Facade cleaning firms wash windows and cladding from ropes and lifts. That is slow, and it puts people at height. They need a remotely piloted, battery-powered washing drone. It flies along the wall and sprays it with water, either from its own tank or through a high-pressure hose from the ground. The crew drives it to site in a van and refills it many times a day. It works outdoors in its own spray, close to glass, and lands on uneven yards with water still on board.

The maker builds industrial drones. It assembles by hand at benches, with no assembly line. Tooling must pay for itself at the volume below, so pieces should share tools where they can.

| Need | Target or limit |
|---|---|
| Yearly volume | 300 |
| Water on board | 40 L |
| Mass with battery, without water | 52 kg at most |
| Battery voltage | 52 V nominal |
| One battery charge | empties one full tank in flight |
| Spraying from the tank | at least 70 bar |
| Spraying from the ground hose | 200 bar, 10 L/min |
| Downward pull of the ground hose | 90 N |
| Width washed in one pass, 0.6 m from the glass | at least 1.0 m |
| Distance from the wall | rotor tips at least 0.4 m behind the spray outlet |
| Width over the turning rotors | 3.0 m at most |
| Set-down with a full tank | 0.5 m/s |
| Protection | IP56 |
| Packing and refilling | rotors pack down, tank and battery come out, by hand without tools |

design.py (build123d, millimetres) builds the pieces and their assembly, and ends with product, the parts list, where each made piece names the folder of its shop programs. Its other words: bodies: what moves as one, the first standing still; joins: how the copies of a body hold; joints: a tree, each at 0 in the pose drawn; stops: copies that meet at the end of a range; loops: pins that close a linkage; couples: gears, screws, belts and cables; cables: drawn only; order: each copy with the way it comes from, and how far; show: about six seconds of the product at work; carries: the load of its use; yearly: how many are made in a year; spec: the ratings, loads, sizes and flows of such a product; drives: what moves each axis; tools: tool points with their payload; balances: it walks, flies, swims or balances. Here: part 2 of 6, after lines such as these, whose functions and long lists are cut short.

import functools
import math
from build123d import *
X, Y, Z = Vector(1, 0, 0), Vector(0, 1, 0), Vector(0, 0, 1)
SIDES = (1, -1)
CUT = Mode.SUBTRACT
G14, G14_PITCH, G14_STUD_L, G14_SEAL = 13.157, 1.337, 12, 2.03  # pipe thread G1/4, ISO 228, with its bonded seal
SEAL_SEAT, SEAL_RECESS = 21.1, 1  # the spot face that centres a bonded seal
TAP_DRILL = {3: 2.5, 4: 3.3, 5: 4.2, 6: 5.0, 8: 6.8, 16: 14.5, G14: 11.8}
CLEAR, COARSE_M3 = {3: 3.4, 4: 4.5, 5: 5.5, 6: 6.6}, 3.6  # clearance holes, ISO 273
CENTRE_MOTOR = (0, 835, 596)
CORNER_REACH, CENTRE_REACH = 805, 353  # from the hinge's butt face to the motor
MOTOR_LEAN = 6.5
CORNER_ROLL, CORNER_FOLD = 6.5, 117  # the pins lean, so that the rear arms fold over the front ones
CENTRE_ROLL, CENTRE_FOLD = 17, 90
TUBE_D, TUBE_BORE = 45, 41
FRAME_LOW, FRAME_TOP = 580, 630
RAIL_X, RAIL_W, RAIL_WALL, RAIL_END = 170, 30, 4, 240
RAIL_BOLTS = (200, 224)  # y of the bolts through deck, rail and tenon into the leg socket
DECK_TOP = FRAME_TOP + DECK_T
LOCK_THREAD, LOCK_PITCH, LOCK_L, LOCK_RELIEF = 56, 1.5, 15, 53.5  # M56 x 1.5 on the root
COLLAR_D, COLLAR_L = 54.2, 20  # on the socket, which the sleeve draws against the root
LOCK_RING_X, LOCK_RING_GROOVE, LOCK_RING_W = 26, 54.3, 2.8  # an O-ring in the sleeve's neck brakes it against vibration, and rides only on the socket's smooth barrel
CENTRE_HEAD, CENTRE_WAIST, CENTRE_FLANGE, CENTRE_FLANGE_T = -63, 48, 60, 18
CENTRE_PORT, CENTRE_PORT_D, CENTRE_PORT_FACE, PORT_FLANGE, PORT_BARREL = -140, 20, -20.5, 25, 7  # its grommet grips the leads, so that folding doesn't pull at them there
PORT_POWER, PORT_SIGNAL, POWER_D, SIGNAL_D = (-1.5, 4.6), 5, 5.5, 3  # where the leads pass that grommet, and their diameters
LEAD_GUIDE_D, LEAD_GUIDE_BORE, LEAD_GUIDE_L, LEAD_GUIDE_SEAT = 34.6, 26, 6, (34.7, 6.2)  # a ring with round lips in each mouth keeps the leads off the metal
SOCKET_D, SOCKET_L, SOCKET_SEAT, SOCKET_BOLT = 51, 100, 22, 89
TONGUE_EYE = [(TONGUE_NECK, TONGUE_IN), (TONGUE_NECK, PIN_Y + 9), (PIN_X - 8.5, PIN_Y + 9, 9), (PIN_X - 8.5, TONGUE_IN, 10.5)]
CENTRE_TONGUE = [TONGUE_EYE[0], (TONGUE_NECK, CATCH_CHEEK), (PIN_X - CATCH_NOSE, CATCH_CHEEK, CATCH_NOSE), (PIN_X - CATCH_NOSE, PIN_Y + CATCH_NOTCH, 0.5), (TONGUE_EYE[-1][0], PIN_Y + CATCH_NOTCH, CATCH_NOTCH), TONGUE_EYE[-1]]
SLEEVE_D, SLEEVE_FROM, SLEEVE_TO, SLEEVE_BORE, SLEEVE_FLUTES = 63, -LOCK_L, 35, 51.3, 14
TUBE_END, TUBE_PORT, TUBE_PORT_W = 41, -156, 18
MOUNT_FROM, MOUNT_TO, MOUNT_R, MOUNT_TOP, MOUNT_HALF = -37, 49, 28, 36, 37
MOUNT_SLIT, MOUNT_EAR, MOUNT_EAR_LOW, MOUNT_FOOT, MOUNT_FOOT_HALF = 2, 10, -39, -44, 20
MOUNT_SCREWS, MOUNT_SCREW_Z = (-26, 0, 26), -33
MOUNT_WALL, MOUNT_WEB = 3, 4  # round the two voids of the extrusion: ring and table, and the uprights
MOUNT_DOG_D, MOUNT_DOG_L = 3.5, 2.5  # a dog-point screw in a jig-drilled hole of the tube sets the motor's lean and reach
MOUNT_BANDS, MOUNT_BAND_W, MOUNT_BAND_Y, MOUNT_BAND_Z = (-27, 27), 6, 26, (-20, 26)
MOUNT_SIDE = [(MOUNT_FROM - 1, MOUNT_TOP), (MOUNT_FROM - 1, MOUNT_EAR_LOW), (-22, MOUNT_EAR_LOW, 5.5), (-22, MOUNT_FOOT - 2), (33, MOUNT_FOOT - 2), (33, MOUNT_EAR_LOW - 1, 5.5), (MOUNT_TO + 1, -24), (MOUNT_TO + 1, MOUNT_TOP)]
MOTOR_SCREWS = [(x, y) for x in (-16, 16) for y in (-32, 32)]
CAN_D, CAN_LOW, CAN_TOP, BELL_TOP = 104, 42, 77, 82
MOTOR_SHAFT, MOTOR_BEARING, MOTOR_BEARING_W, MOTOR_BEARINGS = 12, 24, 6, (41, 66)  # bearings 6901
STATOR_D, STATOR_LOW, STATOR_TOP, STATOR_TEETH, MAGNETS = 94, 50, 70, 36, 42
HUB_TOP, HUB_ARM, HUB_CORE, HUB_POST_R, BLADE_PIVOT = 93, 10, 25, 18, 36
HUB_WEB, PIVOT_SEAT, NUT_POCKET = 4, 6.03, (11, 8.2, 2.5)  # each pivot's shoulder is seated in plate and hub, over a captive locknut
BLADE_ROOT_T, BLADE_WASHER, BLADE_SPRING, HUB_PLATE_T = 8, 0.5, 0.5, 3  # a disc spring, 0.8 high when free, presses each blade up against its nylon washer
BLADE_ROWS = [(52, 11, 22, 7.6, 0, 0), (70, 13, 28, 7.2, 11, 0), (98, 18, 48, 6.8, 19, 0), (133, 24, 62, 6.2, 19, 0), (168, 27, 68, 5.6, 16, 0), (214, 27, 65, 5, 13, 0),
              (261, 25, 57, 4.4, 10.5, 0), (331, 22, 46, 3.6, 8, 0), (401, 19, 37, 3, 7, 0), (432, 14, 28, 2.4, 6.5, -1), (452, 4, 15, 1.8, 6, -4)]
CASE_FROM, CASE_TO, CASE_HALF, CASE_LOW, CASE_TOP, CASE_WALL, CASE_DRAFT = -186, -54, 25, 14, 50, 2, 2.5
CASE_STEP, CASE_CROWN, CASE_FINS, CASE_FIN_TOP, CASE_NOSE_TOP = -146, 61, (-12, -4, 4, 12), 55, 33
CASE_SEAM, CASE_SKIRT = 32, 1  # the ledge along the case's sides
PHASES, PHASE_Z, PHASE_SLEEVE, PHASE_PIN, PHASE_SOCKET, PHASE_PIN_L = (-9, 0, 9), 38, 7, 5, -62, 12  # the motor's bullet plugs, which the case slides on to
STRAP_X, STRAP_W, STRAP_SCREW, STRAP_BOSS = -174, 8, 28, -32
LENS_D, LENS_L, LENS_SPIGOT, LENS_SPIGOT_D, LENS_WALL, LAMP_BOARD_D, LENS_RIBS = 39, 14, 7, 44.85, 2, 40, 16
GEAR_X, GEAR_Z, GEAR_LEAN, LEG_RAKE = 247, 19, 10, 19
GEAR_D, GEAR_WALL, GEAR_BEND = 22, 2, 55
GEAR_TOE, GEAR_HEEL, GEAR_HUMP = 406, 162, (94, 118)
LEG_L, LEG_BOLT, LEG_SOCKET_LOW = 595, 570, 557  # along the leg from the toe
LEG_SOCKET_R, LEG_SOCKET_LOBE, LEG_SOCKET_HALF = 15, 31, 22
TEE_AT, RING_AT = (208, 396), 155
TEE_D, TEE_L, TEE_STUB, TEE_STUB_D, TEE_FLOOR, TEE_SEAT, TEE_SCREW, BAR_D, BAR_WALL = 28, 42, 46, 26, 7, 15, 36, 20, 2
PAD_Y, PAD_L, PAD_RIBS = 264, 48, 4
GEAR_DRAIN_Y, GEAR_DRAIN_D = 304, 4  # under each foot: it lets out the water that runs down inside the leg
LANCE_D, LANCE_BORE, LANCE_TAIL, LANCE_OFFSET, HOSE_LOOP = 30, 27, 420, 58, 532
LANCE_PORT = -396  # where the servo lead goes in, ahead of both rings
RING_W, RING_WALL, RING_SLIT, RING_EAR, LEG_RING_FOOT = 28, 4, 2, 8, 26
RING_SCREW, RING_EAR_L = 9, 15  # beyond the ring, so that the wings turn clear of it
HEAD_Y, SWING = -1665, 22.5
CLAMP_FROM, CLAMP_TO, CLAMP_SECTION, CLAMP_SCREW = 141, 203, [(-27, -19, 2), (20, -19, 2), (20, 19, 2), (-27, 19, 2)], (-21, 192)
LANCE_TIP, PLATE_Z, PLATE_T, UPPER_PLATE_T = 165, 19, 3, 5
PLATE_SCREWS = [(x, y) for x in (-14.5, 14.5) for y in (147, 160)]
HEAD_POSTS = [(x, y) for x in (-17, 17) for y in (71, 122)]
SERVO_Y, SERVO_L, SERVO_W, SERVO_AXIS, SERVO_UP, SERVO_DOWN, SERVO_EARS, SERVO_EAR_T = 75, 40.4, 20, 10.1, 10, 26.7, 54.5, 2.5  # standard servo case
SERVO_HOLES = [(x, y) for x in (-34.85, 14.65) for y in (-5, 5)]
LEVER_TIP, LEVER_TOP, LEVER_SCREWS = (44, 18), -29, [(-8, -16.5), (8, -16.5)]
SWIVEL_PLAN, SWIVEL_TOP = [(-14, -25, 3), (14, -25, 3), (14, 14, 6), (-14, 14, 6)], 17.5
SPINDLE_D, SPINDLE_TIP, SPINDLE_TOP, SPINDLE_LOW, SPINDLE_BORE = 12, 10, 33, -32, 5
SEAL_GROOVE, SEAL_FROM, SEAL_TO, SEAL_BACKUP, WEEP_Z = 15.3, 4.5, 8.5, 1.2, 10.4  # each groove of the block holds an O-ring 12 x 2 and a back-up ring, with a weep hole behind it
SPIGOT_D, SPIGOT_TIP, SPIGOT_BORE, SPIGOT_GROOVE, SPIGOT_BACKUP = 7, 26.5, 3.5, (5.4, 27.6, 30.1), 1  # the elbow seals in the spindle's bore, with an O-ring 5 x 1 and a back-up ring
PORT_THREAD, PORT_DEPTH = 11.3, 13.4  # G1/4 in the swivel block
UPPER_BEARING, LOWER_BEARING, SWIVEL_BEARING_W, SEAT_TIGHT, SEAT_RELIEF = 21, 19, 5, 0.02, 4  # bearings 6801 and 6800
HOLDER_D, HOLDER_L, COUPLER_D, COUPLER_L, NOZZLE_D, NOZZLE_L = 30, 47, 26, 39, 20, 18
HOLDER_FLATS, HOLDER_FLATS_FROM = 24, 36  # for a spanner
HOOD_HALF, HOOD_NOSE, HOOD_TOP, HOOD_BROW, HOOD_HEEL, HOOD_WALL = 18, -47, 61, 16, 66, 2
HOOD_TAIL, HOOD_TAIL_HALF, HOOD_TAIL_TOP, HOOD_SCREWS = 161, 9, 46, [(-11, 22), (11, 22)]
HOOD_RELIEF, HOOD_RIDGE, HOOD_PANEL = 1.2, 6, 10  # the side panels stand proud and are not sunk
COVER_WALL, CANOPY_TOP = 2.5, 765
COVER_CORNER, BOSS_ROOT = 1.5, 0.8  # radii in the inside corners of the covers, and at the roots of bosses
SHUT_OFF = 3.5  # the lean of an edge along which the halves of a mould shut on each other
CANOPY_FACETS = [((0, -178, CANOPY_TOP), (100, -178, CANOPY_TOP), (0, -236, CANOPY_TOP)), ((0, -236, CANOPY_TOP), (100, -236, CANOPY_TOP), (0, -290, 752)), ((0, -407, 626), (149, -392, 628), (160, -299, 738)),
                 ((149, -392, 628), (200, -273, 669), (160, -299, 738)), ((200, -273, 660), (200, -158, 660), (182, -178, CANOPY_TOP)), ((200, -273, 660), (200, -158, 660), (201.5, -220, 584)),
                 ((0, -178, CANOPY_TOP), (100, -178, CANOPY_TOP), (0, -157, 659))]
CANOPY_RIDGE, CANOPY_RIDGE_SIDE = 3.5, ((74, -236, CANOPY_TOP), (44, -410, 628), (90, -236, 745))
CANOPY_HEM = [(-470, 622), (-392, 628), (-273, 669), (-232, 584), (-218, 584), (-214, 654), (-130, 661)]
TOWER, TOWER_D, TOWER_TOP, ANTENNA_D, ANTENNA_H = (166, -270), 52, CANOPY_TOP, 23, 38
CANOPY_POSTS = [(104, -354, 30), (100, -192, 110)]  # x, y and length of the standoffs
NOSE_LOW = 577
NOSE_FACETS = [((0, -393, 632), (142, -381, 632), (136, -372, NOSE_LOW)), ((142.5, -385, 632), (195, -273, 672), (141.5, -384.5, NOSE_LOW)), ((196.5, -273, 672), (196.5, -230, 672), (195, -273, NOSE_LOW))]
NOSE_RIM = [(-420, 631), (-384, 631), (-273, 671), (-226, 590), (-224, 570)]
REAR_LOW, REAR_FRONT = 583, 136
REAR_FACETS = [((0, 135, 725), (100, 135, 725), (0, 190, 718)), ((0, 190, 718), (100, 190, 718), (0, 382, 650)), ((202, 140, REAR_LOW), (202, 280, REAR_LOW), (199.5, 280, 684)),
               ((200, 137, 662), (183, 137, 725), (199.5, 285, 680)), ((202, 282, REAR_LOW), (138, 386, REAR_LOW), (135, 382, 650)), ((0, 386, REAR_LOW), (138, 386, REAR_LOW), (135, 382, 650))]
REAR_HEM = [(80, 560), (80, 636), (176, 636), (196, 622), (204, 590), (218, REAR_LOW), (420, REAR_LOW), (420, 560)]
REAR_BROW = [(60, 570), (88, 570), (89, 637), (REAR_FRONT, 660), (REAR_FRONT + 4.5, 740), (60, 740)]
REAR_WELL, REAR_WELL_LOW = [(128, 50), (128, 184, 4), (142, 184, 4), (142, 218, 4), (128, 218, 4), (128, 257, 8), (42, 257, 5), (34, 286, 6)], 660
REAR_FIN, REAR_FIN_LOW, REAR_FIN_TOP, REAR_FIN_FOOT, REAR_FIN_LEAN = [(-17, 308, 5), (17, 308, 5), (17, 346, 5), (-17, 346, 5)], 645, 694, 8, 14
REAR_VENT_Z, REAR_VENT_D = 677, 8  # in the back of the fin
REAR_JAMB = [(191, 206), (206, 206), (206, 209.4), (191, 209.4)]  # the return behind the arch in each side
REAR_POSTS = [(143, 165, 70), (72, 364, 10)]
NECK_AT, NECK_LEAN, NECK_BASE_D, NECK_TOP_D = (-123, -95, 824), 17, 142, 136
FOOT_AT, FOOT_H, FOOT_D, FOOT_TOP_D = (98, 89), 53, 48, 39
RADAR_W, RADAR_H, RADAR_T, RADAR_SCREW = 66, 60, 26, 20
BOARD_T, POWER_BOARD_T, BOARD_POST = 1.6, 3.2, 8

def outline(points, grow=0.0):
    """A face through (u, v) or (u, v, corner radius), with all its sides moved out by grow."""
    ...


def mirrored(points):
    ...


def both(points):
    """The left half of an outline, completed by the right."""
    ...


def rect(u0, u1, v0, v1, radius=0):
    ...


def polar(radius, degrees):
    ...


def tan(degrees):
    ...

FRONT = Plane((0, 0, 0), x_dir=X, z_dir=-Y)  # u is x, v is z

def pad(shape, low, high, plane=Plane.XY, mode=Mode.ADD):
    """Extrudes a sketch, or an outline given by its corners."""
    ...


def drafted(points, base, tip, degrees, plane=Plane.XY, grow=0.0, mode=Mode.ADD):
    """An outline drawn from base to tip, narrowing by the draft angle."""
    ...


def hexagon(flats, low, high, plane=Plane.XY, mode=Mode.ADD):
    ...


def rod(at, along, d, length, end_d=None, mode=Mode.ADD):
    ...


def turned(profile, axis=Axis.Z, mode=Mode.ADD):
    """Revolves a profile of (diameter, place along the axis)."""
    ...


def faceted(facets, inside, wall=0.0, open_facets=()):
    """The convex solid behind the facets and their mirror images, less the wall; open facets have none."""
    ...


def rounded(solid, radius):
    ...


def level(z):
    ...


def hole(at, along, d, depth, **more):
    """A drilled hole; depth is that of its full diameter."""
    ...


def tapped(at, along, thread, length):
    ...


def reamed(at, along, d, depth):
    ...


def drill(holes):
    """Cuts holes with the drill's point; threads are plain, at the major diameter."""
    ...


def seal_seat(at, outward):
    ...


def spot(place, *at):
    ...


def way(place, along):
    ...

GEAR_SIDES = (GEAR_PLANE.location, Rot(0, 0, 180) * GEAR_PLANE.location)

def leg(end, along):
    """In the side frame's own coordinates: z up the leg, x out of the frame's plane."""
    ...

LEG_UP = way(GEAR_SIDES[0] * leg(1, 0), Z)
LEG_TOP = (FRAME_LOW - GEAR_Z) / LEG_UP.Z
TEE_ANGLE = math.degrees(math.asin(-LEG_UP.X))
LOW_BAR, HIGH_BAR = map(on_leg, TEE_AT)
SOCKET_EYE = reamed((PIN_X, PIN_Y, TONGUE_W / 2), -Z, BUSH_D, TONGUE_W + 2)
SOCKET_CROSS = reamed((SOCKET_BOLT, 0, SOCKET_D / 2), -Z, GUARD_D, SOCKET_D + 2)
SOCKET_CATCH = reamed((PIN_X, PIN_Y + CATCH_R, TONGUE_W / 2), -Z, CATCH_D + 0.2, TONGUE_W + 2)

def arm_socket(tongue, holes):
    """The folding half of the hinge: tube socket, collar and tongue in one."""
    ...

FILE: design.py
def make_arm_socket():
    return arm_socket(TONGUE_EYE, [SOCKET_EYE])


def make_centre_socket():
    """The lock pin passes through its tongue when the arm is folded, and under its nose when it is open."""
    return arm_socket(CENTRE_TONGUE, [SOCKET_EYE, SOCKET_CATCH])


def make_lead_guide():
    lip = LEAD_GUIDE_L / 2 - 0.2
    with BuildPart() as ring:
        turned([(LEAD_GUIDE_D, 0), (LEAD_GUIDE_D - 0.2, LEAD_GUIDE_L, 0.5), (LEAD_GUIDE_BORE, LEAD_GUIDE_L, lip), (LEAD_GUIDE_BORE, 0, lip)])
    return ring.part


PORT_LEADS = [(PORT_POWER[0], s * PORT_POWER[1], POWER_D) for s in SIDES] + [(PORT_SIGNAL, 0, SIGNAL_D)]


def make_port_grommet():
    """Along z from its seat. It is slit to each hole, so that it goes round the leads; the port squeezes it shut on them."""
    with BuildPart() as grommet:
        turned([(0, -PORT_BARREL), (CENTRE_PORT_D - 0.6, -PORT_BARREL), (CENTRE_PORT_D + 0.6, 1.5 - PORT_BARREL), (CENTRE_PORT_D + 0.6, 0), (PORT_FLANGE, 0), (PORT_FLANGE, 2.5, 1), (0, 2.5)])
        for x, y, d in PORT_LEADS:
            rod((x, y, -PORT_BARREL), Z, d, 2 * PORT_BARREL, mode=CUT)
            pad(Rot(0, 0, math.degrees(math.atan2(y, x))) * outline(rect(math.hypot(x, y), PORT_FLANGE, -0.25, 0.25)), -PORT_BARREL, PORT_BARREL, mode=CUT)
    return grommet.part


SLEEVE_MINOR, SLEEVE_RELIEF = LOCK_THREAD - 1.6, (LOCK_THREAD + 0.4, -1, 3)  # diameter, from, to
SLEEVE_INSIDE = [(LOCK_THREAD, SLEEVE_FROM), (LOCK_THREAD, SLEEVE_RELIEF[1]), SLEEVE_RELIEF[:2], SLEEVE_RELIEF[::2], (SLEEVE_MINOR, SLEEVE_RELIEF[2]), (SLEEVE_MINOR, COLLAR_L), (SLEEVE_BORE, COLLAR_L), (SLEEVE_BORE, SLEEVE_TO)]
SLEEVE_TAPER = [(SLEEVE_D - 8, SLEEVE_TO), (SLEEVE_D + 2, SLEEVE_TO - 7)]
SLEEVE_GROOVE = (LOCK_RING_X - LOCK_RING_W / 2, LOCK_RING_X + LOCK_RING_W / 2)


def lock_sleeve_section(bore=50):
    with BuildSketch() as section:
        Circle(SLEEVE_D / 2)
        with PolarLocations(SLEEVE_D / 2 + 4.7, SLEEVE_FLUTES):
            Circle(6, mode=CUT)
        Circle(bore / 2, mode=CUT)
    return section.sketch


def make_lock_sleeve():
    """A union nut: it screws on to the root and draws the socket's collar against it, so that the thread, not the pin, bears the arm's bending."""
    with BuildPart() as sleeve:
        pad(lock_sleeve_section(), SLEEVE_FROM, SLEEVE_TO, Plane.YZ)
        turned([*SLEEVE_INSIDE, (0, SLEEVE_TO), (0, SLEEVE_FROM)], Axis.X, CUT)
        turned(rect(SLEEVE_BORE - 1, LOCK_RING_GROOVE, *SLEEVE_GROOVE), Axis.X, CUT)
        turned([*SLEEVE_TAPER, (SLEEVE_D + 2, SLEEVE_TO)], Axis.X, CUT)
    return sleeve.part


def arm_tube(reach, twist, more=()):
    """The motor stands twisted by this angle against the hinge, one way or the other."""
    with BuildPart() as tube:
        turned(rect(TUBE_BORE, TUBE_D, SOCKET_SEAT, reach + TUBE_END), Axis.X)
        pad(rect(reach + TUBE_PORT - TUBE_PORT_W / 2, reach + TUBE_PORT + TUBE_PORT_W / 2, -14, 14, 7), 0, TUBE_D, mode=CUT)
        dogs = [hole((reach, *polar(TUBE_D / 2, a)), (0, *polar(-1, a)), MOUNT_DOG_D + 0.1, 4) for a in {twist, -twist}]
        drill([SOCKET_CROSS, *dogs, *more])
    return tube.part


def make_long_arm_tube():
    """Of a front corner arm, with a hole for its antenna."""
    return arm_tube(CORNER_REACH, MOTOR_LEAN - CORNER_ROLL, [hole((CORNER_REACH + STRAP_X, 0, 0), -Z, 5, TUBE_D)])


def make_rear_arm_tube():
    return arm_tube(CORNER_REACH, MOTOR_LEAN + CORNER_ROLL)


def make_short_arm_tube():
    return arm_tube(CENTRE_REACH, CENTRE_ROLL)


# ---- Motor pods and rotors

MOUNT_HOLES = ([hole((x, y, MOUNT_TOP), -Z, CLEAR[4], 7) for x, y in MOTOR_SCREWS] + [hole((x, MOUNT_EAR, MOUNT_SCREW_Z), -Y, CLEAR[4], MOUNT_EAR - MOUNT_SLIT / 2 + 0.3) for x in MOUNT_SCREWS]
               + [tapped((x, -MOUNT_EAR, MOUNT_SCREW_Z), Y, 4, MOUNT_EAR + 0.5) for x in MOUNT_SCREWS] + [tapped((0, MOUNT_R, 0), -Y, 5, MOUNT_R - TUBE_D / 2 + 2)])


def motor_mount_section():
    with BuildSketch() as voids:
        for flip in (list, mirrored):
            add(outline(flip(rect(MOUNT_WEB / 2, MOUNT_R - MOUNT_WEB, 0, MOUNT_TOP - MOUNT_WALL))))
        Circle(TUBE_D / 2 + MOUNT_WALL, mode=CUT)
        fillet(voids.vertices(), 1)
    with BuildSketch() as section:
        Circle(MOUNT_R)
        add(outline(both([(MOUNT_R, 0), (MOUNT_R, MOUNT_TOP - 5, 1), (MOUNT_HALF, MOUNT_TOP - 5, 1), (MOUNT_HALF, MOUNT_TOP, 1)])))
        add(outline(both([(MOUNT_FOOT_HALF, MOUNT_FOOT, 1), (MOUNT_FOOT_HALF, MOUNT_EAR_LOW - 1, 1), (MOUNT_EAR, MOUNT_EAR_LOW - 1, 1), (MOUNT_EAR, -20)])))
        Circle(TUBE_D / 2 + 0.05, mode=CUT)
        add(voids.sketch, mode=CUT)
    return section.sketch


def make_motor_mount():
    """A slit clamp with the motor's table on top and a foot for a spray boom below."""
    with BuildPart() as mount:
        pad(motor_mount_section(), MOUNT_FROM, MOUNT_TO, Plane.YZ)
        pad(MOUNT_SIDE, -MOUNT_HALF - 1, MOUNT_HALF + 1, FRONT, Mode.INTERSECT)
        pad(rect(-MOUNT_SLIT / 2, MOUNT_SLIT / 2, MOUNT_FOOT - 1, 0), MOUNT_FROM, MOUNT_TO, Plane.YZ, CUT)
        for x in MOUNT_BANDS:
            for low in (MOUNT_BAND_Y, -MOUNT_BAND_Y - 5):
                pad(rect(x - MOUNT_BAND_W / 2, x + MOUNT_BAND_W / 2, *MOUNT_BAND_Z, MOUNT_BAND_W / 2), low, low + 5, FRONT, CUT)
        drill(MOUNT_HOLES)
    return mount.part


CASE_HOLES = [tapped((STRAP_X, s * STRAP_SCREW, CASE_LOW), Z, 3, 7) for s in SIDES] + [hole((CASE_TO, y, PHASE_Z), -X, PHASE_SLEEVE, 6) for y in PHASES]


@functools.cache
def case_body(wall=0.0):
    with BuildPart() as body:
        low = CASE_LOW - (wall > 0)
        drafted(rect(CASE_FROM, CASE_TO, -CASE_HALF, CASE_HALF, 6), low, CASE_TOP - wall, CASE_DRAFT, grow=-wall)
        drafted(rect(CASE_FROM + 3, CASE_STEP, 5 - CASE_HALF, CASE_HALF - 5, 6), CASE_TOP - wall - 1, CASE_CROWN - wall, 20, grow=-wall)
        drafted(rect(CASE_TO - 14, MOUNT_FROM - 0.5, 3 - CASE_HALF, CASE_HALF - 3, 4), low, CASE_NOSE_TOP - wall, CASE_DRAFT, grow=-wall)
    return body.part


@functools.cache
def case_outside():
    with BuildPart() as case:
        add(case_body())
        drafted(rect(CASE_FROM - CASE_SKIRT, CASE_TO, -CASE_HALF - CASE_SKIRT, CASE_HALF + CASE_SKIRT, 7), CASE_LOW, CASE_SEAM, CASE_DRAFT + 0.5)
        for y in CASE_FINS:
            drafted(rect(CASE_STEP + 2, CASE_TO - 5, y - 1.4, y + 1.4), CASE_TOP - 0.5, CASE_FIN_TOP, 6)
        for s in SIDES:
            drafted(rect(STRAP_X - 4.5, STRAP_X + 4.5, *sorted((s * (CASE_HALF - 2), s * (STRAP_SCREW + 4.5))), 2), CASE_LOW, CASE_LOW + 6, CASE_DRAFT)
    return case.part


@functools.cache
def case_casting():
    with BuildPart() as case:
        add(case_outside())
        add(case_body(CASE_WALL), mode=CUT)
        rod((CASE_FROM - 2, 0, 0), X, TUBE_D, -CASE_FROM, mode=CUT)
    return case.part


def make_controller_case():
    """A finned hood that saddles the tube; the controller is potted in it."""
    with BuildPart() as case:
        add(case_casting())
        drill(CASE_HOLES)
    return case.part


STRAP_HOLES = [hole((s * STRAP_SCREW, CASE_LOW - 1, STRAP_W / 2), -Y, CLEAR[3], 9) for s in SIDES] + [tapped((0, STRAP_BOSS, STRAP_W / 2), Y, 4, 11)]


def case_strap_sketch():
    r, ear = TUBE_D / 2, STRAP_SCREW + 4.5
    with BuildSketch() as strap:
        add(outline(both([(r, -r, r), (r, CASE_LOW - 1), (ear, CASE_LOW - 1, 1), (ear, CASE_LOW - 7, 1), (r + 2.5, CASE_LOW - 7), (r + 2.5, -r - 2.5, r + 2.5)])))
        add(outline(both([(5, STRAP_BOSS, 1), (7, -r - 0.5)])))
    return strap.sketch


def make_case_strap():
    """Lies in its flat: y is up. It ends 1 short of the case, so that its screws grip the tube."""
    with BuildPart() as strap:
        pad(case_strap_sketch(), 0, STRAP_W)
        drill(STRAP_HOLES)
    return strap.part


@functools.cache
def lens_body():
    """Along z from the mount's end face."""
    with BuildPart() as lens:
        turned([(0, -LENS_SPIGOT), (LENS_SPIGOT_D, -LENS_SPIGOT), (LENS_SPIGOT_D - 0.15, 0), (LENS_D, 0), (LENS_D - 1, LENS_L, 2), (0, LENS_L)])
        for k in range(LENS_RIBS):
            rod((*polar(LENS_D / 2 - 0.9, 360 * k / LENS_RIBS), 0), Z, 3.2, LENS_L - 3, 1.8)
        for k in range(8):  # dimples that spread the light
            rod((*polar(11, 45 * k), LENS_L + 0.1), -Z, 7.5, 0.9, 2, CUT)
        rod((0, 0, LENS_L + 0.1), -Z, 10, 0.9, 3, CUT)
    return lens.part


def make_lamp_lens():
    with BuildPart() as lens:
        add(lens_body())
        turned([(0, -LENS_SPIGOT), (LAMP_BOARD_D + 0.5, -LENS_SPIGOT), (LAMP_BOARD_D + 0.2, -LENS_WALL), (LENS_D - 2 * LENS_WALL, -LENS_WALL), (LENS_D - 1 - 2 * LENS_WALL, LENS_L - 2.4, 1), (0, LENS_L - 2.4)], mode=CUT)
    return lens.part


def make_lamp_board():
    with BuildPart() as board:
        rod((0, 0, 0), Z, LAMP_BOARD_D, BOARD_T)
    return board.part


MOTOR_OUTLET = -47  # where the phase leads leave the base


def make_motor_plug():
    """Three bullet plugs in one rubber body, whose sleeves seal the holes of the controller's case."""
    with BuildPart() as plug:
        pad(rect(CASE_TO - 0.5, MOTOR_OUTLET, -14, 14, 1), PHASE_Z - 4, CAN_LOW - 0.5)
        for y in PHASES:
            rod((CASE_TO, y, PHASE_Z), -X, PHASE_SLEEVE - 0.1, CASE_TO - PHASE_SOCKET)
            rod((PHASE_SOCKET, y, PHASE_Z), -X, PHASE_PIN, PHASE_PIN_L)
    return plug.part


def make_motor_base():
    with BuildPart() as base:
        turned([(0, MOUNT_TOP), (84, MOUNT_TOP), (84, CAN_LOW + 3), (64, CAN_LOW + 3), (60, MOUNT_TOP + 3), (32, MOUNT_TOP + 3), (32, MOTOR_BEARINGS[1] + MOTOR_BEARING_W), (MOTOR_BEARING, MOTOR_BEARINGS[1] + MOTOR_BEARING_W),
                (MOTOR_BEARING, MOTOR_BEARINGS[1]), (21, MOTOR_BEARINGS[1]), (21, MOTOR_BEARINGS[0] + MOTOR_BEARING_W), (MOTOR_BEARING, MOTOR_BEARINGS[0] + MOTOR_BEARING_W), (MOTOR_BEARING, MOUNT_TOP + 1.5), (0, MOUNT_TOP + 1.5)])
        pad(rect(MOTOR_OUTLET, -38, -13, 13, 2), MOUNT_TOP, CAN_LOW - 1)
        for x, y in MOTOR_SCREWS:
            rod((x, y, MOUNT_TOP), Z, 4, 9, mode=CUT)
    return base.part


def make_motor_stator():
    """Laminated teeth with their coils, on a disc-shaped carrier."""
    with BuildPart() as stator:
        tooth = [(34, -2.6), (STATOR_D / 2, -3.4), (STATOR_D / 2, 3.4), (34, 2.6)]
        pad([(a * c - b * s, a * s + b * c) for c, s in (polar(1, 360 * k / STATOR_TEETH) for k in range(STATOR_TEETH)) for a, b in tooth], STATOR_LOW - 3, STATOR_TOP + 2)
        turned([(0, STATOR_LOW - 3), (62, STATOR_LOW - 3), (62, 58), (32, 58), (32, 62), (62, 62), (62, STATOR_TOP + 2), (0, STATOR_TOP + 2)], mode=CUT)
    return stator.part


def make_motor_bearing():
    with BuildPart() as bearing:
        w = MOTOR_BEARING_W
        turned([(MOTOR_SHAFT, 0), (15.5, 0), (15.5, 0.4), (20.5, 0.4), (20.5, 0), (MOTOR_BEARING, 0), (MOTOR_BEARING, w), (20.5, w), (20.5, w - 0.4), (15.5, w - 0.4), (15.5, w), (MOTOR_SHAFT, w)])
    return bearing.part


HUB_POSTS = [polar(HUB_POST_R, 60 + 120 * k) for k in range(3)]
HUB_PIVOTS = [polar(BLADE_PIVOT, 120 * k) for k in range(3)]


def make_motor_bell():
    """Bell, magnets and shaft; the shaft's top is the hub's pilot."""
    top = MOTOR_BEARINGS[1] + MOTOR_BEARING_W
    with BuildPart() as bell:
        turned([(0, MOTOR_BEARINGS[0] - 2.5), (15, MOTOR_BEARINGS[0] - 2.5), (15, MOTOR_BEARINGS[0] - 0.1), (MOTOR_SHAFT - 0.06, MOTOR_BEARINGS[0] - 0.1), (MOTOR_SHAFT - 0.06, top + 0.1), (15, top + 0.1), (15, top + 1), (48, top + 1),
                (52, CAN_TOP - 0.5), (CAN_D - 4, CAN_TOP - 2), (CAN_D - 4, CAN_LOW), (CAN_D - 1.5, CAN_LOW), (CAN_D, CAN_LOW + 2), (CAN_D, CAN_TOP - 2), (CAN_D - 3, CAN_TOP + 0.5), (58, CAN_TOP + 1.5), (54, BELL_TOP),
                (MOTOR_SHAFT - 0.06, BELL_TOP), (MOTOR_SHAFT - 0.06, BELL_TOP + 5), (0, BELL_TOP + 5)])
        with BuildSketch(Plane.XY.offset(STATOR_LOW)):
            with PolarLocations(CAN_D / 2 - 3, MAGNETS):
                Rectangle(2.6, 5.6)
        extrude(amount=STATOR_TOP - STATOR_LOW)
        with BuildSketch(Plane.XY.offset(CAN_TOP - 3)):
            with PolarLocations(46, 9):
                RectangleRounded(3.5, 17, 1.2)
        extrude(amount=8, mode=CUT)
        with BuildSketch(Plane.XY.offset(STATOR_TOP + 1.5)):
            with PolarLocations(CAN_D / 2, 18, 10):
                Rectangle(5, 10)
        extrude(amount=2.5, mode=CUT)  # the vents round the rim
        for x, y in HUB_POSTS:
            rod((x, y, BELL_TOP), -Z, 5, 9, mode=CUT)
    return bell.part


def hub_star():
    arms = []
    for k in range(3):
        c, s = polar(1, 120 * k)
        arms += [(a * c - b * s, a * s + b * c, r) for a, b, r in ((HUB_CORE - 2, -HUB_ARM, 8), (BLADE_PIVOT + HUB_ARM, -HUB_ARM, HUB_ARM), (BLADE_PIVOT + HUB_ARM, HUB_ARM, HUB_ARM), (HUB_CORE - 2, HUB_ARM, 8))]
        arms.append((*polar(HUB_CORE + 3, 120 * k + 60), 12))
    return arms


HUB_H = HUB_TOP - BELL_TOP
HUB_HOLES = ([reamed((0, 0, HUB_H), -Z, MOTOR_SHAFT, HUB_H + 2)] + [hole((x, y, HUB_H), -Z, CLEAR[5], HUB_H + 1) for x, y in HUB_POSTS] + [reamed((x, y, HUB_H), -Z, PIVOT_SEAT, HUB_H + 2) for x, y in HUB_PIVOTS])


@functools.cache
def hub_blank():
    with BuildPart() as hub:
        pad(hub_star(), 0, HUB_H)
    return hub.part


def nut_pockets():
    long, wide, corner = NUT_POCKET
    return [Rot(0, 0, 120 * k) * outline(rect(BLADE_PIVOT - long / 2, BLADE_PIVOT + long / 2, -wide / 2, wide / 2, corner)) for k in range(3)]


def make_rotor_hub():
    with BuildPart() as hub:
        add(hub_blank())
        for pocket in nut_pockets():
            pad(pocket, 0, HUB_H - HUB_WEB, mode=CUT)
        drill(HUB_HOLES)
    return hub.part


HUB_PLATE_HOLES = [reamed((x, y, HUB_PLATE_T), -Z, PIVOT_SEAT, HUB_PLATE_T + 2) for x, y in HUB_PIVOTS]

def hub_plate_sketch():
    with BuildSketch() as plate:
        add(outline(hub_star()))
        Circle(8, mode=CUT)
        with Locations(*HUB_POSTS):
            Circle(CLEAR[5] / 2, mode=CUT)
    return plate.sketch


def make_hub_plate():
    with BuildPart() as plate:
        pad(hub_plate_sketch(), 0, HUB_PLATE_T)
        drill(HUB_PLATE_HOLES)
    return plate.part


def blade_section(radius, nose, chord, thick, pitch, rise):
    """An aerofoil across x, its nose toward +y; at the root it is a full oval."""
    full = max(0.0, min(1.0, (98 - radius) / 46))
    points = []
    for k in range(17):
        u = (1 + math.cos(math.pi * k / 8)) / 2
        half = thick * math.sin(math.pi * k / 8) * ((1 - full) * 0.62 * (1 - 0.55 * u) + full * 0.5)
        points.append(Vector(radius - BLADE_PIVOT, nose - u * chord, half + (1 - full) * 0.1 * chord * u * (1 - u)).rotate(Axis.X, pitch) + Z * rise)
    return Face(Wire([Edge.make_spline(points, parameters=list(range(17)))]))


@functools.cache
def make_anticlockwise_blade():
    """About its pivot."""
    with BuildPart() as blade:
        loft([blade_section(*row) for row in BLADE_ROWS])
        pad([(-12, -12, 12), (20, -12, 4), (20, 12, 4), (-12, 12, 12)], -BLADE_ROOT_T / 2, BLADE_ROOT_T / 2)
        rod((0, 0, -BLADE_ROOT_T), Z, 6.05, 2 * BLADE_ROOT_T, mode=CUT)
    return blade.part


def make_clockwise_blade():
    with BuildPart() as blade:
        add(make_anticlockwise_blade())
        mirror(about=Plane.XZ, mode=Mode.REPLACE)
    return blade.part


# ---- Landing gear and lances

GEAR_PATH = [leg(-1, LEG_L).position, Vector(-GEAR_TOE, 0), Vector(-GEAR_HEEL, 0), Vector(-GEAR_HUMP[0], GEAR_HUMP[1]), Vector(*GEAR_HUMP), Vector(GEAR_HEEL, 0), Vector(GEAR_TOE, 0), leg(1, LEG_L).position]


def tee_place(end, along):
    """In the side frame's coordinates: the tee's stub (x) points across the drone, its screws along y."""
    across = Vector(0, math.sin(math.radians(GEAR_LEAN)), -math.cos(math.radians(GEAR_LEAN)))
    up = way(leg(end, along), Z)
    return Plane(leg(end, along).position, x_dir=(across - up * across.dot(up)).normalized(), z_dir=up).location


GEAR_HOLES = ([hole(spot(leg(end, LEG_BOLT), 0, GEAR_D / 2, 0), way(leg(end, 0), -Y), CLEAR[5], GEAR_D + 1) for end in SIDES]
              + [hole(spot(tee_place(end, s), 0, GEAR_D / 2, 0), way(tee_place(end, s), -Y), 2.8, GEAR_WALL + 1) for end in SIDES for s in TEE_AT]
              + [hole((end * GEAR_DRAIN_Y, -GEAR_D / 2, 0), Y, GEAR_DRAIN_D, GEAR_WALL + 1) for end in SIDES])


def make_gear_frame():
    """Two legs and two looped feet, bent from one tube."""
    with BuildPart() as frame:
        with BuildLine() as path:
            FilletPolyline(*GEAR_PATH, radius=GEAR_BEND)
        with BuildSketch(Plane(GEAR_PATH[0], z_dir=GEAR_PATH[1] - GEAR_PATH[0])):
            Circle(GEAR_D / 2)
            Circle(GEAR_D / 2 - GEAR_WALL, mode=CUT)
        sweep(path=path.wire())
        drill(GEAR_HOLES)
    return frame.part


def leg_socket_section():
    with BuildSketch() as section:
        add(outline([(-LEG_SOCKET_R, -LEG_SOCKET_R, LEG_SOCKET_R), (7, -LEG_SOCKET_R, 2), (12, -LEG_SOCKET_HALF, 3), (LEG_SOCKET_LOBE, -LEG_SOCKET_HALF, 6), (LEG_SOCKET_LOBE, LEG_SOCKET_HALF, 6),
                     (12, LEG_SOCKET_HALF, 3), (7, LEG_SOCKET_R, 2), (-LEG_SOCKET_R, LEG_SOCKET_R, LEG_SOCKET_R)]))
        Circle(GEAR_D / 2 + 0.2, mode=CUT)
    return section.sketch


def leg_socket_top(end):
    """The underside of the rail, as the socket on that end of a side frame sees it."""
    return Plane((GEAR_SIDES[0] * leg(end, LEG_TOP)).inverse() * Pos(0, 0, FRAME_LOW))


def leg_socket_holes(end):
    top = leg_socket_top(end)
    return [hole((0, LEG_SOCKET_R, LEG_BOLT - LEG_TOP), -Y, CLEAR[5], 2 * LEG_SOCKET_R + 1)] + [tapped(top.from_local_coords((RAIL_X, end * y, 0)), -top.z_dir, 6, 15) for y in RAIL_BOLTS]


def leg_socket(end):
    with BuildPart() as socket:
        pad(leg_socket_section(), LEG_SOCKET_LOW - LEG_TOP, 30)
        split(bisect_by=leg_socket_top(end), keep=Keep.BOTTOM)
        drill(leg_socket_holes(end))
    return socket.part


def make_leg_socket_a():
    """Rear left and front right."""
    return leg_socket(1)


def make_leg_socket_b():
    return leg_socket(-1)


TEE_STUB_WAY = Vector(math.cos(math.radians(TEE_ANGLE)), 0, math.sin(math.radians(TEE_ANGLE)))
TEE_BORE = hole((0, 0, TEE_L / 2), -Z, GEAR_D + 0.5, TEE_L + 1)
TEE_SCREWS = [(Vector(0, 0, 0), TEE_D / 2 + 0.5), (TEE_STUB_WAY * TEE_SCREW, TEE_STUB_D / 2 + 0.5)]


def tee_stub_core(past):
    """The crossbar's socket, drafted toward its mouth; it opens into the leg's bore."""
    deep = TEE_STUB - TEE_FLOOR + past
    return Solid.make_cone(BAR_D / 2 + 0.03, BAR_D / 2 + 0.03 + deep * tan(0.6), deep, Plane(TEE_STUB_WAY * TEE_FLOOR, z_dir=TEE_STUB_WAY))


@functools.cache
def tee_blank():
    with BuildPart() as tee:
        rod((0, 0, -TEE_L / 2), Z, TEE_D, TEE_L)
        rod((0, 0, 0), TEE_STUB_WAY, TEE_STUB_D, TEE_STUB)
        for at, high in TEE_SCREWS:
            rod(at + Y * (high - 2.5), Y, 9.5, 2.5, 8.5)
        add(tee_stub_core(1), mode=CUT)
        for at, high in TEE_SCREWS:
            rod(at + Y * (high + 0.1), -Y, 4, 5, 3.7, CUT)
    return tee.part


def make_tee():
    with BuildPart() as tee:
        add(tee_blank())
        drill([TEE_BORE])
    return tee.part


def crossbar_holes(bar):
    """The bar lies along x; its tees' screws come from opposite sides."""
    return [hole((s * (bar.X - TEE_SCREW), -s * BAR_D / 2, 0), s * Y, 2.8, BAR_WALL + 1) for s in SIDES]


BAR_TILT = math.degrees(math.atan2(-LEG_UP.Y, LEG_UP.Z))
HIGH_BAR_HOLES = crossbar_holes(HIGH_BAR)
FRONT_BAR_HOLES = crossbar_holes(LOW_BAR) + [hole(spot(Rot(BAR_TILT, 0, 0), s * RADAR_SCREW, BAR_D / 2, 0), way(Rot(BAR_TILT, 0, 0), -Y), d, deep) for s in SIDES for d, deep in ((CLEAR[4], BAR_D + 1), (8, BAR_D / 2))]
REAR_BAR_HOLES = crossbar_holes(LOW_BAR) + [hole(spot(Rot(-BAR_TILT, 0, 0), 0, 0, BAR_D / 2), way(Rot(-BAR_TILT, 0, 0), -Z), CLEAR[6], BAR_D + 1)]


def crossbar_half(bar):
    return round(bar.X - TEE_SEAT - 0.3, 1)


def crossbar(bar, holes):
    with BuildPart() as tube:
        turned(rect(BAR_D - 2 * BAR_WALL, BAR_D, -crossbar_half(bar), crossbar_half(bar)), Axis.X)
        drill(holes)
    return tube.part


def make_upper_crossbar():
    return crossbar(HIGH_BAR, HIGH_BAR_HOLES)


def make_radar_crossbar():
    return crossbar(LOW_BAR, FRONT_BAR_HOLES)


def make_pump_crossbar():
    return crossbar(LOW_BAR, REAR_BAR_HOLES)


def make_foot_pad():
    """A ribbed rubber sleeve, stretched over the tube."""
    rib, d = PAD_L / PAD_RIBS, 2 * GEAR_Z
    crest = [p for k in range(PAD_RIBS) for p in ((d - 4, k * rib), (d, k * rib + 2.5), (d, (k + 1) * rib - 2.5))]
    with BuildPart() as sleeve:
        turned([(dia, z - PAD_L / 2) for dia, z in [(GEAR_D, 0), *crest, (d - 4, PAD_L), (GEAR_D, PAD_L)]])
    return sleeve.part


def ring_section(d, foot, ears):
    """A ring before it is slit: its foot faces +x, its ears point that many degrees from there."""
    r = d / 2 + RING_WALL
    with BuildSketch() as ring:
        Circle(r)
        add(outline(rect(0, foot, -10, 10, 1.5)))
        add(Rot(0, 0, ears) * outline(rect(0, r + RING_EAR_L, -RING_EAR, RING_EAR, 2)))
        Circle(d / 2 + 0.05, mode=CUT)
    return ring.sketch


def ring_screw(d, ears):
    """Where the wing screw bears."""
    return Rot(0, 0, ears) * Plane((d / 2 + RING_WALL + RING_SCREW, RING_EAR, 0), x_dir=Z, z_dir=Y).location


def ring_holes(d, ears):
    seat = ring_screw(d, ears)
    return [hole(seat.position, way(seat, -Z), CLEAR[5], RING_EAR - RING_SLIT / 2 + 0.2), tapped(spot(seat, 0, 0, -2 * RING_EAR), way(seat, Z), 5, RING_EAR + 0.6)]


LANCE_RING_FOOT = LANCE_OFFSET - LEG_RING_FOOT
LEG_RING_HOLES = ring_holes(GEAR_D, 180) + [tapped((LEG_RING_FOOT, 0, 0), -X, 6, 17)]
LANCE_RING_HOLES = ring_holes(LANCE_D, 90) + [hole((LANCE_RING_FOOT, 0, 0), -X, CLEAR[6], 12), hole((-LANCE_D / 2 - RING_WALL, 0, 0), X, 11, LANCE_D + RING_WALL + 8, flat=True)]


def slit_ring(d, foot, ears, holes):
    with BuildPart() as ring:
        pad(ring_section(d, foot, ears), -RING_W / 2, RING_W / 2)
        pad(Rot(0, 0, ears) * outline(rect(0, 2 * d, -RING_SLIT / 2, RING_SLIT / 2)), -RING_W / 2, RING_W / 2, mode=CUT)
        drill(holes)
    return ring.part


def make_leg_ring():
    return slit_ring(GEAR_D, LEG_RING_FOOT, 180, LEG_RING_HOLES)


def make_lance_ring():
    return slit_ring(LANCE_D, LANCE_RING_FOOT, 90, LANCE_RING_HOLES)


def make_lance():
    with BuildPart() as lance:
        turned(rect(LANCE_BORE, LANCE_D, LANCE_TIP, LANCE_TAIL - HEAD_Y), Axis.Y)
        drill([hole((0, LANCE_PORT - HEAD_Y, LANCE_D / 2), -Z, 10, 5)])
    return lance.part


# ---- Nozzle heads

CLAMP_HOLES = ([tapped((x, y, s * PLATE_Z), -s * Z, 3, 7) for s in SIDES for x, y in PLATE_SCREWS]
               + [hole((*CLAMP_SCREW, PLATE_Z), -Z, CLEAR[4], PLATE_Z - 0.5), tapped((*CLAMP_SCREW, -PLATE_Z), Z, 4, PLATE_Z + 0.5)])


def head_clamp_section():
    with BuildSketch() as section:
        add(outline(CLAMP_SECTION))
        Circle(LANCE_D / 2 + 0.05, mode=CUT)
    return section.sketch


def make_head_clamp():
    with BuildPart() as clamp:
        pad(head_clamp_section(), -CLAMP_TO, -CLAMP_FROM, FRONT)
        pad(rect(CLAMP_SECTION[0][0] - 1, 0, -RING_SLIT / 2, RING_SLIT / 2), -CLAMP_TO, -CLAMP_FROM, FRONT, CUT)
        drill(CLAMP_HOLES)
    return clamp.part


SERVO_PLACE = Plane((0, SERVO_Y, SERVO_EAR_T - PLATE_Z), x_dir=Y, z_dir=-Z).location
SERVO_SPOTS = [spot(SERVO_PLACE, x, y, 0) for x, y in SERVO_HOLES]
LOWER_PLATE_HOLES = [tapped((p.X, p.Y, PLATE_T), -Z, 3, PLATE_T + 1.5) for p in SERVO_SPOTS]


def upper_plate_sketch():
    """Its slot is open at the back, so that it goes on over the made-up hose."""
    back = PLATE_SCREWS[1][1] + 6
    with BuildSketch() as plate:
        add(outline(both([(15, -15, 12), (16, 8, 6), (23, 44, 6), (23, 130, 6), (20.5, 140, 6), (20.5, back, 3), (6, back, 1), (6, 92, 6)])))
        with Locations(*PLATE_SCREWS, *HEAD_POSTS, *HOOD_SCREWS):
            Circle(COARSE_M3 / 2, mode=CUT)
        Circle(SPINDLE_D / 2 + 0.1, mode=CUT)
    return plate.sketch


def make_upper_head_plate():
    with BuildPart() as plate:
        pad(upper_plate_sketch(), 0, UPPER_PLATE_T)
    return plate.part


def lower_plate_sketch():
    with BuildSketch() as plate:
        add(outline([(-22, 26, 6), (28, 26, 6), (28, 130, 6), (20, 140, 6), (20, PLATE_SCREWS[1][1] + 5, 3), (-20, PLATE_SCREWS[1][1] + 5, 3), (-20, 140, 6), (-22, 130, 6)]))
        with Locations(*PLATE_SCREWS, *HEAD_POSTS):
            Circle(CLEAR[3] / 2, mode=CUT)
        add(outline(rect(-SERVO_W / 2 - 0.25, SERVO_W / 2 + 0.25, SERVO_Y + SERVO_AXIS - SERVO_L - 0.25, SERVO_Y + SERVO_AXIS + 0.25, 0.5)), mode=CUT)
        with Locations(*[(19.5, y) for y in (41, 56, 85, 97, 109)], *[(x, y) for x in (-7, 7) for y in (102, 116, 130)]):
            Circle(5, mode=CUT)
    return plate.sketch


def make_lower_head_plate():
    with BuildPart() as plate:
        pad(lower_plate_sketch(), 0, PLATE_T)
        drill(LOWER_PLATE_HOLES)
    return plate.part


LEVER_END = [(LEVER_TIP[0] + 7, LEVER_TIP[1] - 2, 4), (LEVER_TIP[0] + 2, LEVER_TIP[1] + 7, 4)]
LEVER_HOLES = [tapped((*LEVER_TIP, PLATE_T), -Z, 3, PLATE_T + 1.5)]


def swivel_lever_sketch():
    with BuildSketch() as lever:
        add(outline([(-15, SWIVEL_FRONT, 5), (15, SWIVEL_FRONT, 5), *LEVER_END, (4, 16, 10), (-15, 16, 12)]))
        Circle(11, mode=CUT)
        with Locations(*LEVER_SCREWS):
            Circle(CLEAR[3] / 2, mode=CUT)
        with Locations((24, 6)):
            Circle(5, mode=CUT)
    return lever.sketch


def make_swivel_lever():
    with BuildPart() as lever:
        pad(swivel_lever_sketch(), 0, PLATE_T)
        drill(LEVER_HOLES)
    return lever.part


LINK_HOLES = [reamed((0, y, PLATE_T), -Z, 4.03, PLATE_T + 2) for y in (0, SERVO_Y)]


def swing_link_sketch():
    return outline(rect(-5, 5, -5, SERVO_Y + 5, 5))


def make_swing_link():
    with BuildPart() as link:
        pad(swing_link_sketch(), 0, PLATE_T)
        drill(LINK_HOLES)
    return link.part


SWIVEL_FRONT = SWIVEL_PLAN[0][1] + SEAL_RECESS  # the seat of the holder's seal
SWIVEL_BORE = reamed((0, 0, SWIVEL_TOP), -Z, SPINDLE_D + 0.1, SWIVEL_TOP - LEVER_TOP + 2)
SWIVEL_LEVER_HOLES = [tapped((x, y, LEVER_TOP), Z, 3, 8) for x, y in LEVER_SCREWS]
SWIVEL_PORT = [hole((0, SWIVEL_FRONT, 0), Y, TAP_DRILL[G14], PORT_DEPTH, flat=True, tap=G14, tap_depth=PORT_THREAD), hole((0, SWIVEL_FRONT + PORT_DEPTH, 0), Y, 4, 6.5)]
SWIVEL_WEEPS = [hole((SWIVEL_PLAN[0][0], 0, s * WEEP_Z), X, 1.5, 9) for s in SIDES]


@functools.cache
def swivel_blank():
    with BuildPart() as block:
        pad(SWIVEL_PLAN, LEVER_TOP, SWIVEL_TOP)
    return block.part


def make_swivel_block():
    """Turns on the spindle and takes the water from between its two seals, which run on the spindle."""
    with BuildPart() as block:
        add(swivel_blank())
        for z, inward, bearing in ((SWIVEL_TOP, -Z, UPPER_BEARING), (LEVER_TOP, Z, LOWER_BEARING)):
            rod((0, 0, z), inward, bearing - SEAT_TIGHT, SWIVEL_BEARING_W, mode=CUT)
            rod((0, 0, z), inward, bearing - SEAT_RELIEF, SWIVEL_BEARING_W + 0.5, mode=CUT)
            rod(-inward * SEAL_TO, inward, SEAL_GROOVE, SEAL_TO - SEAL_FROM, mode=CUT)
        seal_seat((0, SWIVEL_FRONT, 0), -Y)
        drill([SWIVEL_BORE, *SWIVEL_LEVER_HOLES, *SWIVEL_PORT, *SWIVEL_WEEPS])
    return block.part


CLIP_GROOVE = (9.6, LEVER_TOP, 1.1)  # diameter, upper flank and width, for a circlip DIN 471 10 x 1
SPINDLE_CONE, SPINDLE_WAIST = (-23, -20), [(SPINDLE_D, -4), (10.4, -1.8), (10.4, 1.8), (SPINDLE_D, 4)]  # the seals slide on over 20 degree flanks and meet no edge
SPINDLE_SHANK = [(SPINDLE_TIP - 1.6, SPINDLE_LOW), (SPINDLE_TIP, SPINDLE_LOW + 0.8), (SPINDLE_TIP, SPINDLE_CONE[0]), (SPINDLE_D, SPINDLE_CONE[1]), (SPINDLE_D, SWIVEL_TOP), (14.5, SWIVEL_TOP), (14.5, SWIVEL_TOP + 0.4),
                 (17, SWIVEL_TOP + 0.4), (17, PLATE_Z)]
SPINDLE_MOUTH = [(SPIGOT_D + 1, SPINDLE_TOP), (SPIGOT_D, SPINDLE_TOP - 1.4), (SPIGOT_D, SPIGOT_TIP - 1), (SPINDLE_BORE, SPIGOT_TIP - 1)]
SPINDLE_STUD = [(SPINDLE_D - 2, SPINDLE_TOP), (SPINDLE_D, SPINDLE_TOP - 1), (SPINDLE_D, PLATE_Z + 2.5), (10.2, PLATE_Z + 2.5), (10.2, PLATE_Z)]
SPINDLE_WAY = hole((0, 0, SPINDLE_TOP), -Z, SPINDLE_BORE, SPINDLE_TOP + 2)
SPINDLE_CROSS = hole((0, -5.5, 0), Y, 3.5, 11)
SPINDLE_KEY, SPINDLE_KEY_DEPTH = hole((0, 0, SPINDLE_LOW), Z, 5, 8), 5  # a hexagon socket holds it while its elbow is tightened


def make_spindle():
    """Fixed and hollow; equal seals above and below its port leave no end thrust."""
    with BuildPart() as spindle:
        turned([(0, SPINDLE_LOW), *SPINDLE_SHANK, *reversed(SPINDLE_STUD), *SPINDLE_MOUTH, (0, SPINDLE_MOUTH[-1][1])])
        turned(SPINDLE_WAIST, mode=CUT)
        d, top, wide = CLIP_GROOVE
        turned(rect(d, SPINDLE_D, top - wide, top), mode=CUT)
        drill([SPINDLE_WAY, SPINDLE_CROSS, SPINDLE_KEY])
        hexagon(SPINDLE_KEY["d"] + 0.05, SPINDLE_LOW, SPINDLE_LOW + SPINDLE_KEY_DEPTH, mode=CUT)
    return spindle.part


HOLDER_STUD = [(G14 - 2, -G14_STUD_L), (G14, 1 - G14_STUD_L), (G14, -2.5), (11, -2.5), (11, 0)]
HOLDER_END = HOLDER_L + SEAL_RECESS
HOLDER_BODY = [(HOLDER_D - 5, HOLDER_END), (HOLDER_D - 3, HOLDER_END - 1), (HOLDER_D - 3, 34), (HOLDER_D, 31), (HOLDER_D, 1), (HOLDER_D - 2, 0)]
HOLDER_HOLES = [tapped((0, 0, HOLDER_L), -Z, G14, 12.5), hole((0, 0, -G14_STUD_L), Z, 5, HOLDER_L - 4)]


def make_nozzle_holder():
    """Along z from its rear sealing face; G1/4 at both ends."""
    with BuildPart() as holder:
        turned([(0, -G14_STUD_L), *HOLDER_STUD, *reversed(HOLDER_BODY), (0, HOLDER_END)])
        seal_seat((0, 0, HOLDER_L), Z)
        for s in SIDES:
            pad(rect(-HOLDER_D, HOLDER_D, s * HOLDER_FLATS / 2, s * HOLDER_D), HOLDER_FLATS_FROM, HOLDER_END, mode=CUT)
        drill(HOLDER_HOLES)
    return holder.part


HOOD_LOW = PLATE_Z + UPPER_PLATE_T


@functools.cache
def hood_body(wall=0.0, corner=0.0):
    low = HOOD_LOW - (wall > 0)
    side = [(HOOD_NOSE - 1, HOOD_LOW - 20), (HOOD_HEEL + 25, HOOD_LOW - 20), (HOOD_BROW, HOOD_TOP, 12), (HOOD_NOSE + 2, HOOD_TOP, 22)]
    lobes = []
    for grow, half in ((0, HOOD_HALF), (HOOD_RELIEF, HOOD_RIDGE), (-HOOD_PANEL, HOOD_HALF + HOOD_RELIEF)):  # crown, ridge and side panels
        with BuildPart() as lobe:
            pad(outline(side, grow - wall), -30, 30, Plane.YZ)
            drafted(rect(-half, half, HOOD_NOSE - 20, HOOD_HEEL + 40), low, HOOD_TOP + 5, 1.5, grow=-wall, mode=Mode.INTERSECT)
            if not grow:
                fillet([e for e in lobe.edges() if e.center().Z > low + 1 and abs(e.center().X) > 5], 8 - wall)
        lobes.append(lobe.part)
    with BuildPart() as body:
        add(lobes[0])
        tail = [(HOOD_TAIL_HALF, HOOD_LOW - 10), (HOOD_TAIL_HALF - 1, HOOD_TAIL_TOP, HOOD_TAIL_HALF - 1.5)]
        pad(outline(both(tail), -wall), -HOOD_TAIL - 5, 0, FRONT)
        if not wall:
            fillet([e for e in body.edges(Select.NEW) if e.center().Z > low + 1], HOOD_WALL / 2)
        add(lobes[1:])
        pad(outline(both(tail), HOOD_RELIEF - wall), -HOOD_TAIL - 5, 7 - HOOD_TAIL - wall, FRONT)
        split(bisect_by=Plane((0, HOOD_TAIL - wall, HOOD_TAIL_TOP), z_dir=(0, 1, 0.05)), keep=Keep.BOTTOM)
        if corner:
            fillet([e for e in body.edges() if e.center().Y > HOOD_TAIL - wall - 0.5 and e.center().Z > low], corner)
        split(bisect_by=Plane.XY.offset(low))
    return body.part


def make_hood():
    """Covers the hose and its elbow."""
    with BuildPart() as hood:
        add(hood_body())
        add(hood_body(HOOD_WALL, HOOD_WALL / 2), mode=CUT)
        for x, y in HOOD_SCREWS:
            add(Solid.make_cone(3, 3.5, 40, Plane((x, y, HOOD_LOW))) & hood_body(HOOD_WALL / 2))
            fillet(hood.edges(Select.NEW), HOOD_WALL / 4)
            rod((x, y, HOOD_LOW), Z, 2.4, 18, 2.1, CUT)
    return hood.part


# ---- Covers


def bosses(cover, posts, clip):
    """Bosses from a cover's roof down to its standoffs, each cored for an M4 insert."""
    for x, y, length in posts:
        for s in SIDES:
            at = Vector(s * x, y, DECK_TOP + length)
            boss = Solid.make_cone(4.5, 5.2, 40, Plane(at)) & clip
            add(boss)
            fillet(cover.edges(Select.NEW), BOSS_ROOT)
            deep = max(boss.center().Z - at.Z, 5.5) * 2 - 4
            turned([(0, at.Z), (5, at.Z), (5, at.Z + 6), (4.6, at.Z + deep), (0, at.Z + deep)], Axis((at.X, at.Y, 0), Z), CUT)


@functools.cache
def canopy_body(wall=0.0, corner=0.0):
    inside, rim = (0, -260, 680), (level(FRAME_LOW - 10),)
    raised = [tuple(Vector(p) + Vector(0, -CANOPY_RIDGE, CANOPY_RIDGE) * k for p, k in zip(facet, lift)) for facet, lift in zip(CANOPY_FACETS[1:3], ((0, 0, 1), (1, 1, 1)))]
    ridge = [CANOPY_FACETS[0], CANOPY_FACETS[-1], *raised, CANOPY_RIDGE_SIDE, ((60, 0, 0), (60, 1, 0), (90, 0, 745))]
    lobes = [rounded(faceted(facets, inside, wall, rim), corner) for facets in (CANOPY_FACETS, ridge)]
    (x, y), r, brow = TOWER, TOWER_D / 2, CANOPY_FACETS[0][2][1]
    for flip in (list, mirrored):
        with BuildPart() as tower:
            drafted(flip([(x - r, y - r, r - 2), (x + r + 2, y - r, r - 2), (x + 14, y + 66), (x - r - 10, y + 66)]), TOWER_TOP - wall, 665, -1.7, grow=-wall)
            if corner:
                fillet(tower.edges().group_by(Axis.Z)[-1], corner)
        lobes.append(tower.part)
    with BuildPart() as body:
        add(lobes[0])
        for lobe in lobes[1:]:  # a radius at the foot of the ridge and of each tower
            add(lobe)
            if not wall:
                fillet([e for e in body.edges(Select.NEW) if abs(e.center().X) < x - r and e.center().Y < brow - 1 and e.center().Z > FRAME_LOW], COVER_WALL / 2)
    return body.part


def make_canopy():
    with BuildPart() as canopy:
        add(canopy_body())
        add(canopy_body(COVER_WALL, COVER_CORNER), mode=CUT)
        pad([(CANOPY_HEM[0][0], 500), *CANOPY_HEM, (CANOPY_HEM[-1][0], 500)], -250, 250, Plane.YZ, CUT)
        bosses(canopy, CANOPY_POSTS, canopy_body(COVER_WALL / 2))
        for s in SIDES:
            rod((s * TOWER[0], TOWER[1], TOWER_TOP - 4), Z, 12.6, 5, 12.3, CUT)
    return canopy.part


ARM_GAP = CENTRE_WAIST / 2 + 1.5
NOSE_WELLS = [(s * CANOPY_POSTS[0][0], CANOPY_POSTS[0][1]) for s in SIDES]


def arm_arch(low):
    top = CENTRE_MOTOR[2] + ARM_GAP
    return both([(ARM_GAP + (top - low) * tan(SHUT_OFF), low), (ARM_GAP, top, ARM_GAP - 1)])


@functools.cache
def nose_body(wall=0.0):
    return faceted([*NOSE_FACETS, level(NOSE_LOW)], (0, -300, 620), wall, (level(690), ((0, -215, 690), (1, -215, 690), (0, -222, NOSE_LOW))))


@functools.cache
def nose_outside():
    """The nose as a block, with what is cut from below."""
    with BuildPart() as nose:
        add(nose_body())
        pad(arm_arch(NOSE_LOW - 5), 200, 420, FRONT, CUT)
        for at in NOSE_WELLS:
            rod((*at, NOSE_LOW), Z, 11, FRAME_TOP - NOSE_LOW - COVER_WALL, 9, CUT)
        drafted(rect(-210, 210, -346, -200), NOSE_LOW - 1, FRAME_LOW + 2, 3, mode=CUT)
    return nose.part


def make_nose():
    with BuildPart() as nose:
        add(nose_outside())
        add(rounded(nose_body(COVER_WALL), COVER_CORNER), mode=CUT)
        pad([*NOSE_RIM, (-200, 570), (-200, 700), (NOSE_RIM[0][0], 700)], -250, 250, Plane.YZ, CUT)
        for at in NOSE_WELLS:  # screw wells that reach up to the deck
            floor, roof = NOSE_LOW + COVER_WALL, FRAME_TOP - COVER_WALL
            turned([(11, NOSE_LOW), (16.6, NOSE_LOW), (16.6, floor), (14.9, floor, BOSS_ROOT), (13, FRAME_TOP), (CLEAR[4] + 0.1, FRAME_TOP), (CLEAR[4], roof), (9, roof, BOSS_ROOT)], Axis((*at, 0), Z))
    return nose.part


@functools.cache
def rear_cover_body(wall=0.0):
    return faceted(REAR_FACETS, (0, 260, 640), wall, (level(REAR_LOW - 8), ((0, 70, 0), (1, 70, 0), (0, 70, 1))))


@functools.cache
def rear_cover_outside():
    """The cover as a block, with what is cut from above."""
    with BuildPart() as cover:
        add(rear_cover_body())
        drafted(REAR_FIN, REAR_FIN_LOW, REAR_FIN_TOP, REAR_FIN_LEAN, grow=REAR_FIN_FOOT)
        fillet(cover.edges(Select.NEW), BOSS_ROOT)
        drafted(both(REAR_WELL), 730, REAR_WELL_LOW, 1, grow=1, mode=CUT)
        pad(REAR_BROW, -250, 250, Plane.YZ, CUT)
    return cover.part


REAR_COVER_HOLES = [hole((0, REAR_FIN[-1][1] + 2, REAR_VENT_Z), -Y, REAR_VENT_D, 7)]


@functools.cache
def rear_cover_moulding():
    with BuildPart() as fin:
        drafted([(x, y, r + 2 * COVER_CORNER) for x, y, r in REAR_FIN], REAR_FIN_LOW, REAR_FIN_TOP - COVER_WALL, REAR_FIN_LEAN, grow=REAR_FIN_FOOT - COVER_WALL)
        fillet(fin.edges().group_by(Axis.Z)[-1], COVER_CORNER)
    with BuildPart() as room:  # drawn small by the corners' radius, and grown again with round edges
        add(rear_cover_body(COVER_WALL + COVER_CORNER))
        drafted(both(REAR_WELL), 731, REAR_WELL_LOW, 1, grow=1 + COVER_WALL + COVER_CORNER, mode=CUT)
        for flip in (list, mirrored):
            drafted(flip(REAR_JAMB), 715, REAR_LOW - 10, 0.5, grow=COVER_CORNER, mode=CUT)
        offset(amount=COVER_CORNER)
        add(fin.part)
    with BuildPart() as cover:
        add(rear_cover_outside())
        add(room.part, mode=CUT)
        pad(REAR_HEM, -250, 250, Plane.YZ, CUT)
        pad(arm_arch(REAR_LOW - 10), -420, -360, FRONT, CUT)
        bosses(cover, REAR_POSTS, rear_cover_body(COVER_WALL / 2))
    return cover.part


def make_rear_cover():
    with BuildPart() as cover:
        add(rear_cover_moulding())
        drill(REAR_COVER_HOLES)
    return cover.part


# ---- Tank

NECK = Pos(NECK_AT) * Rot(0, -NECK_LEAN, 0)
FEET = [(a * FOOT_AT[0], b * FOOT_AT[1] + 3) for a in SIDES for b in SIDES]
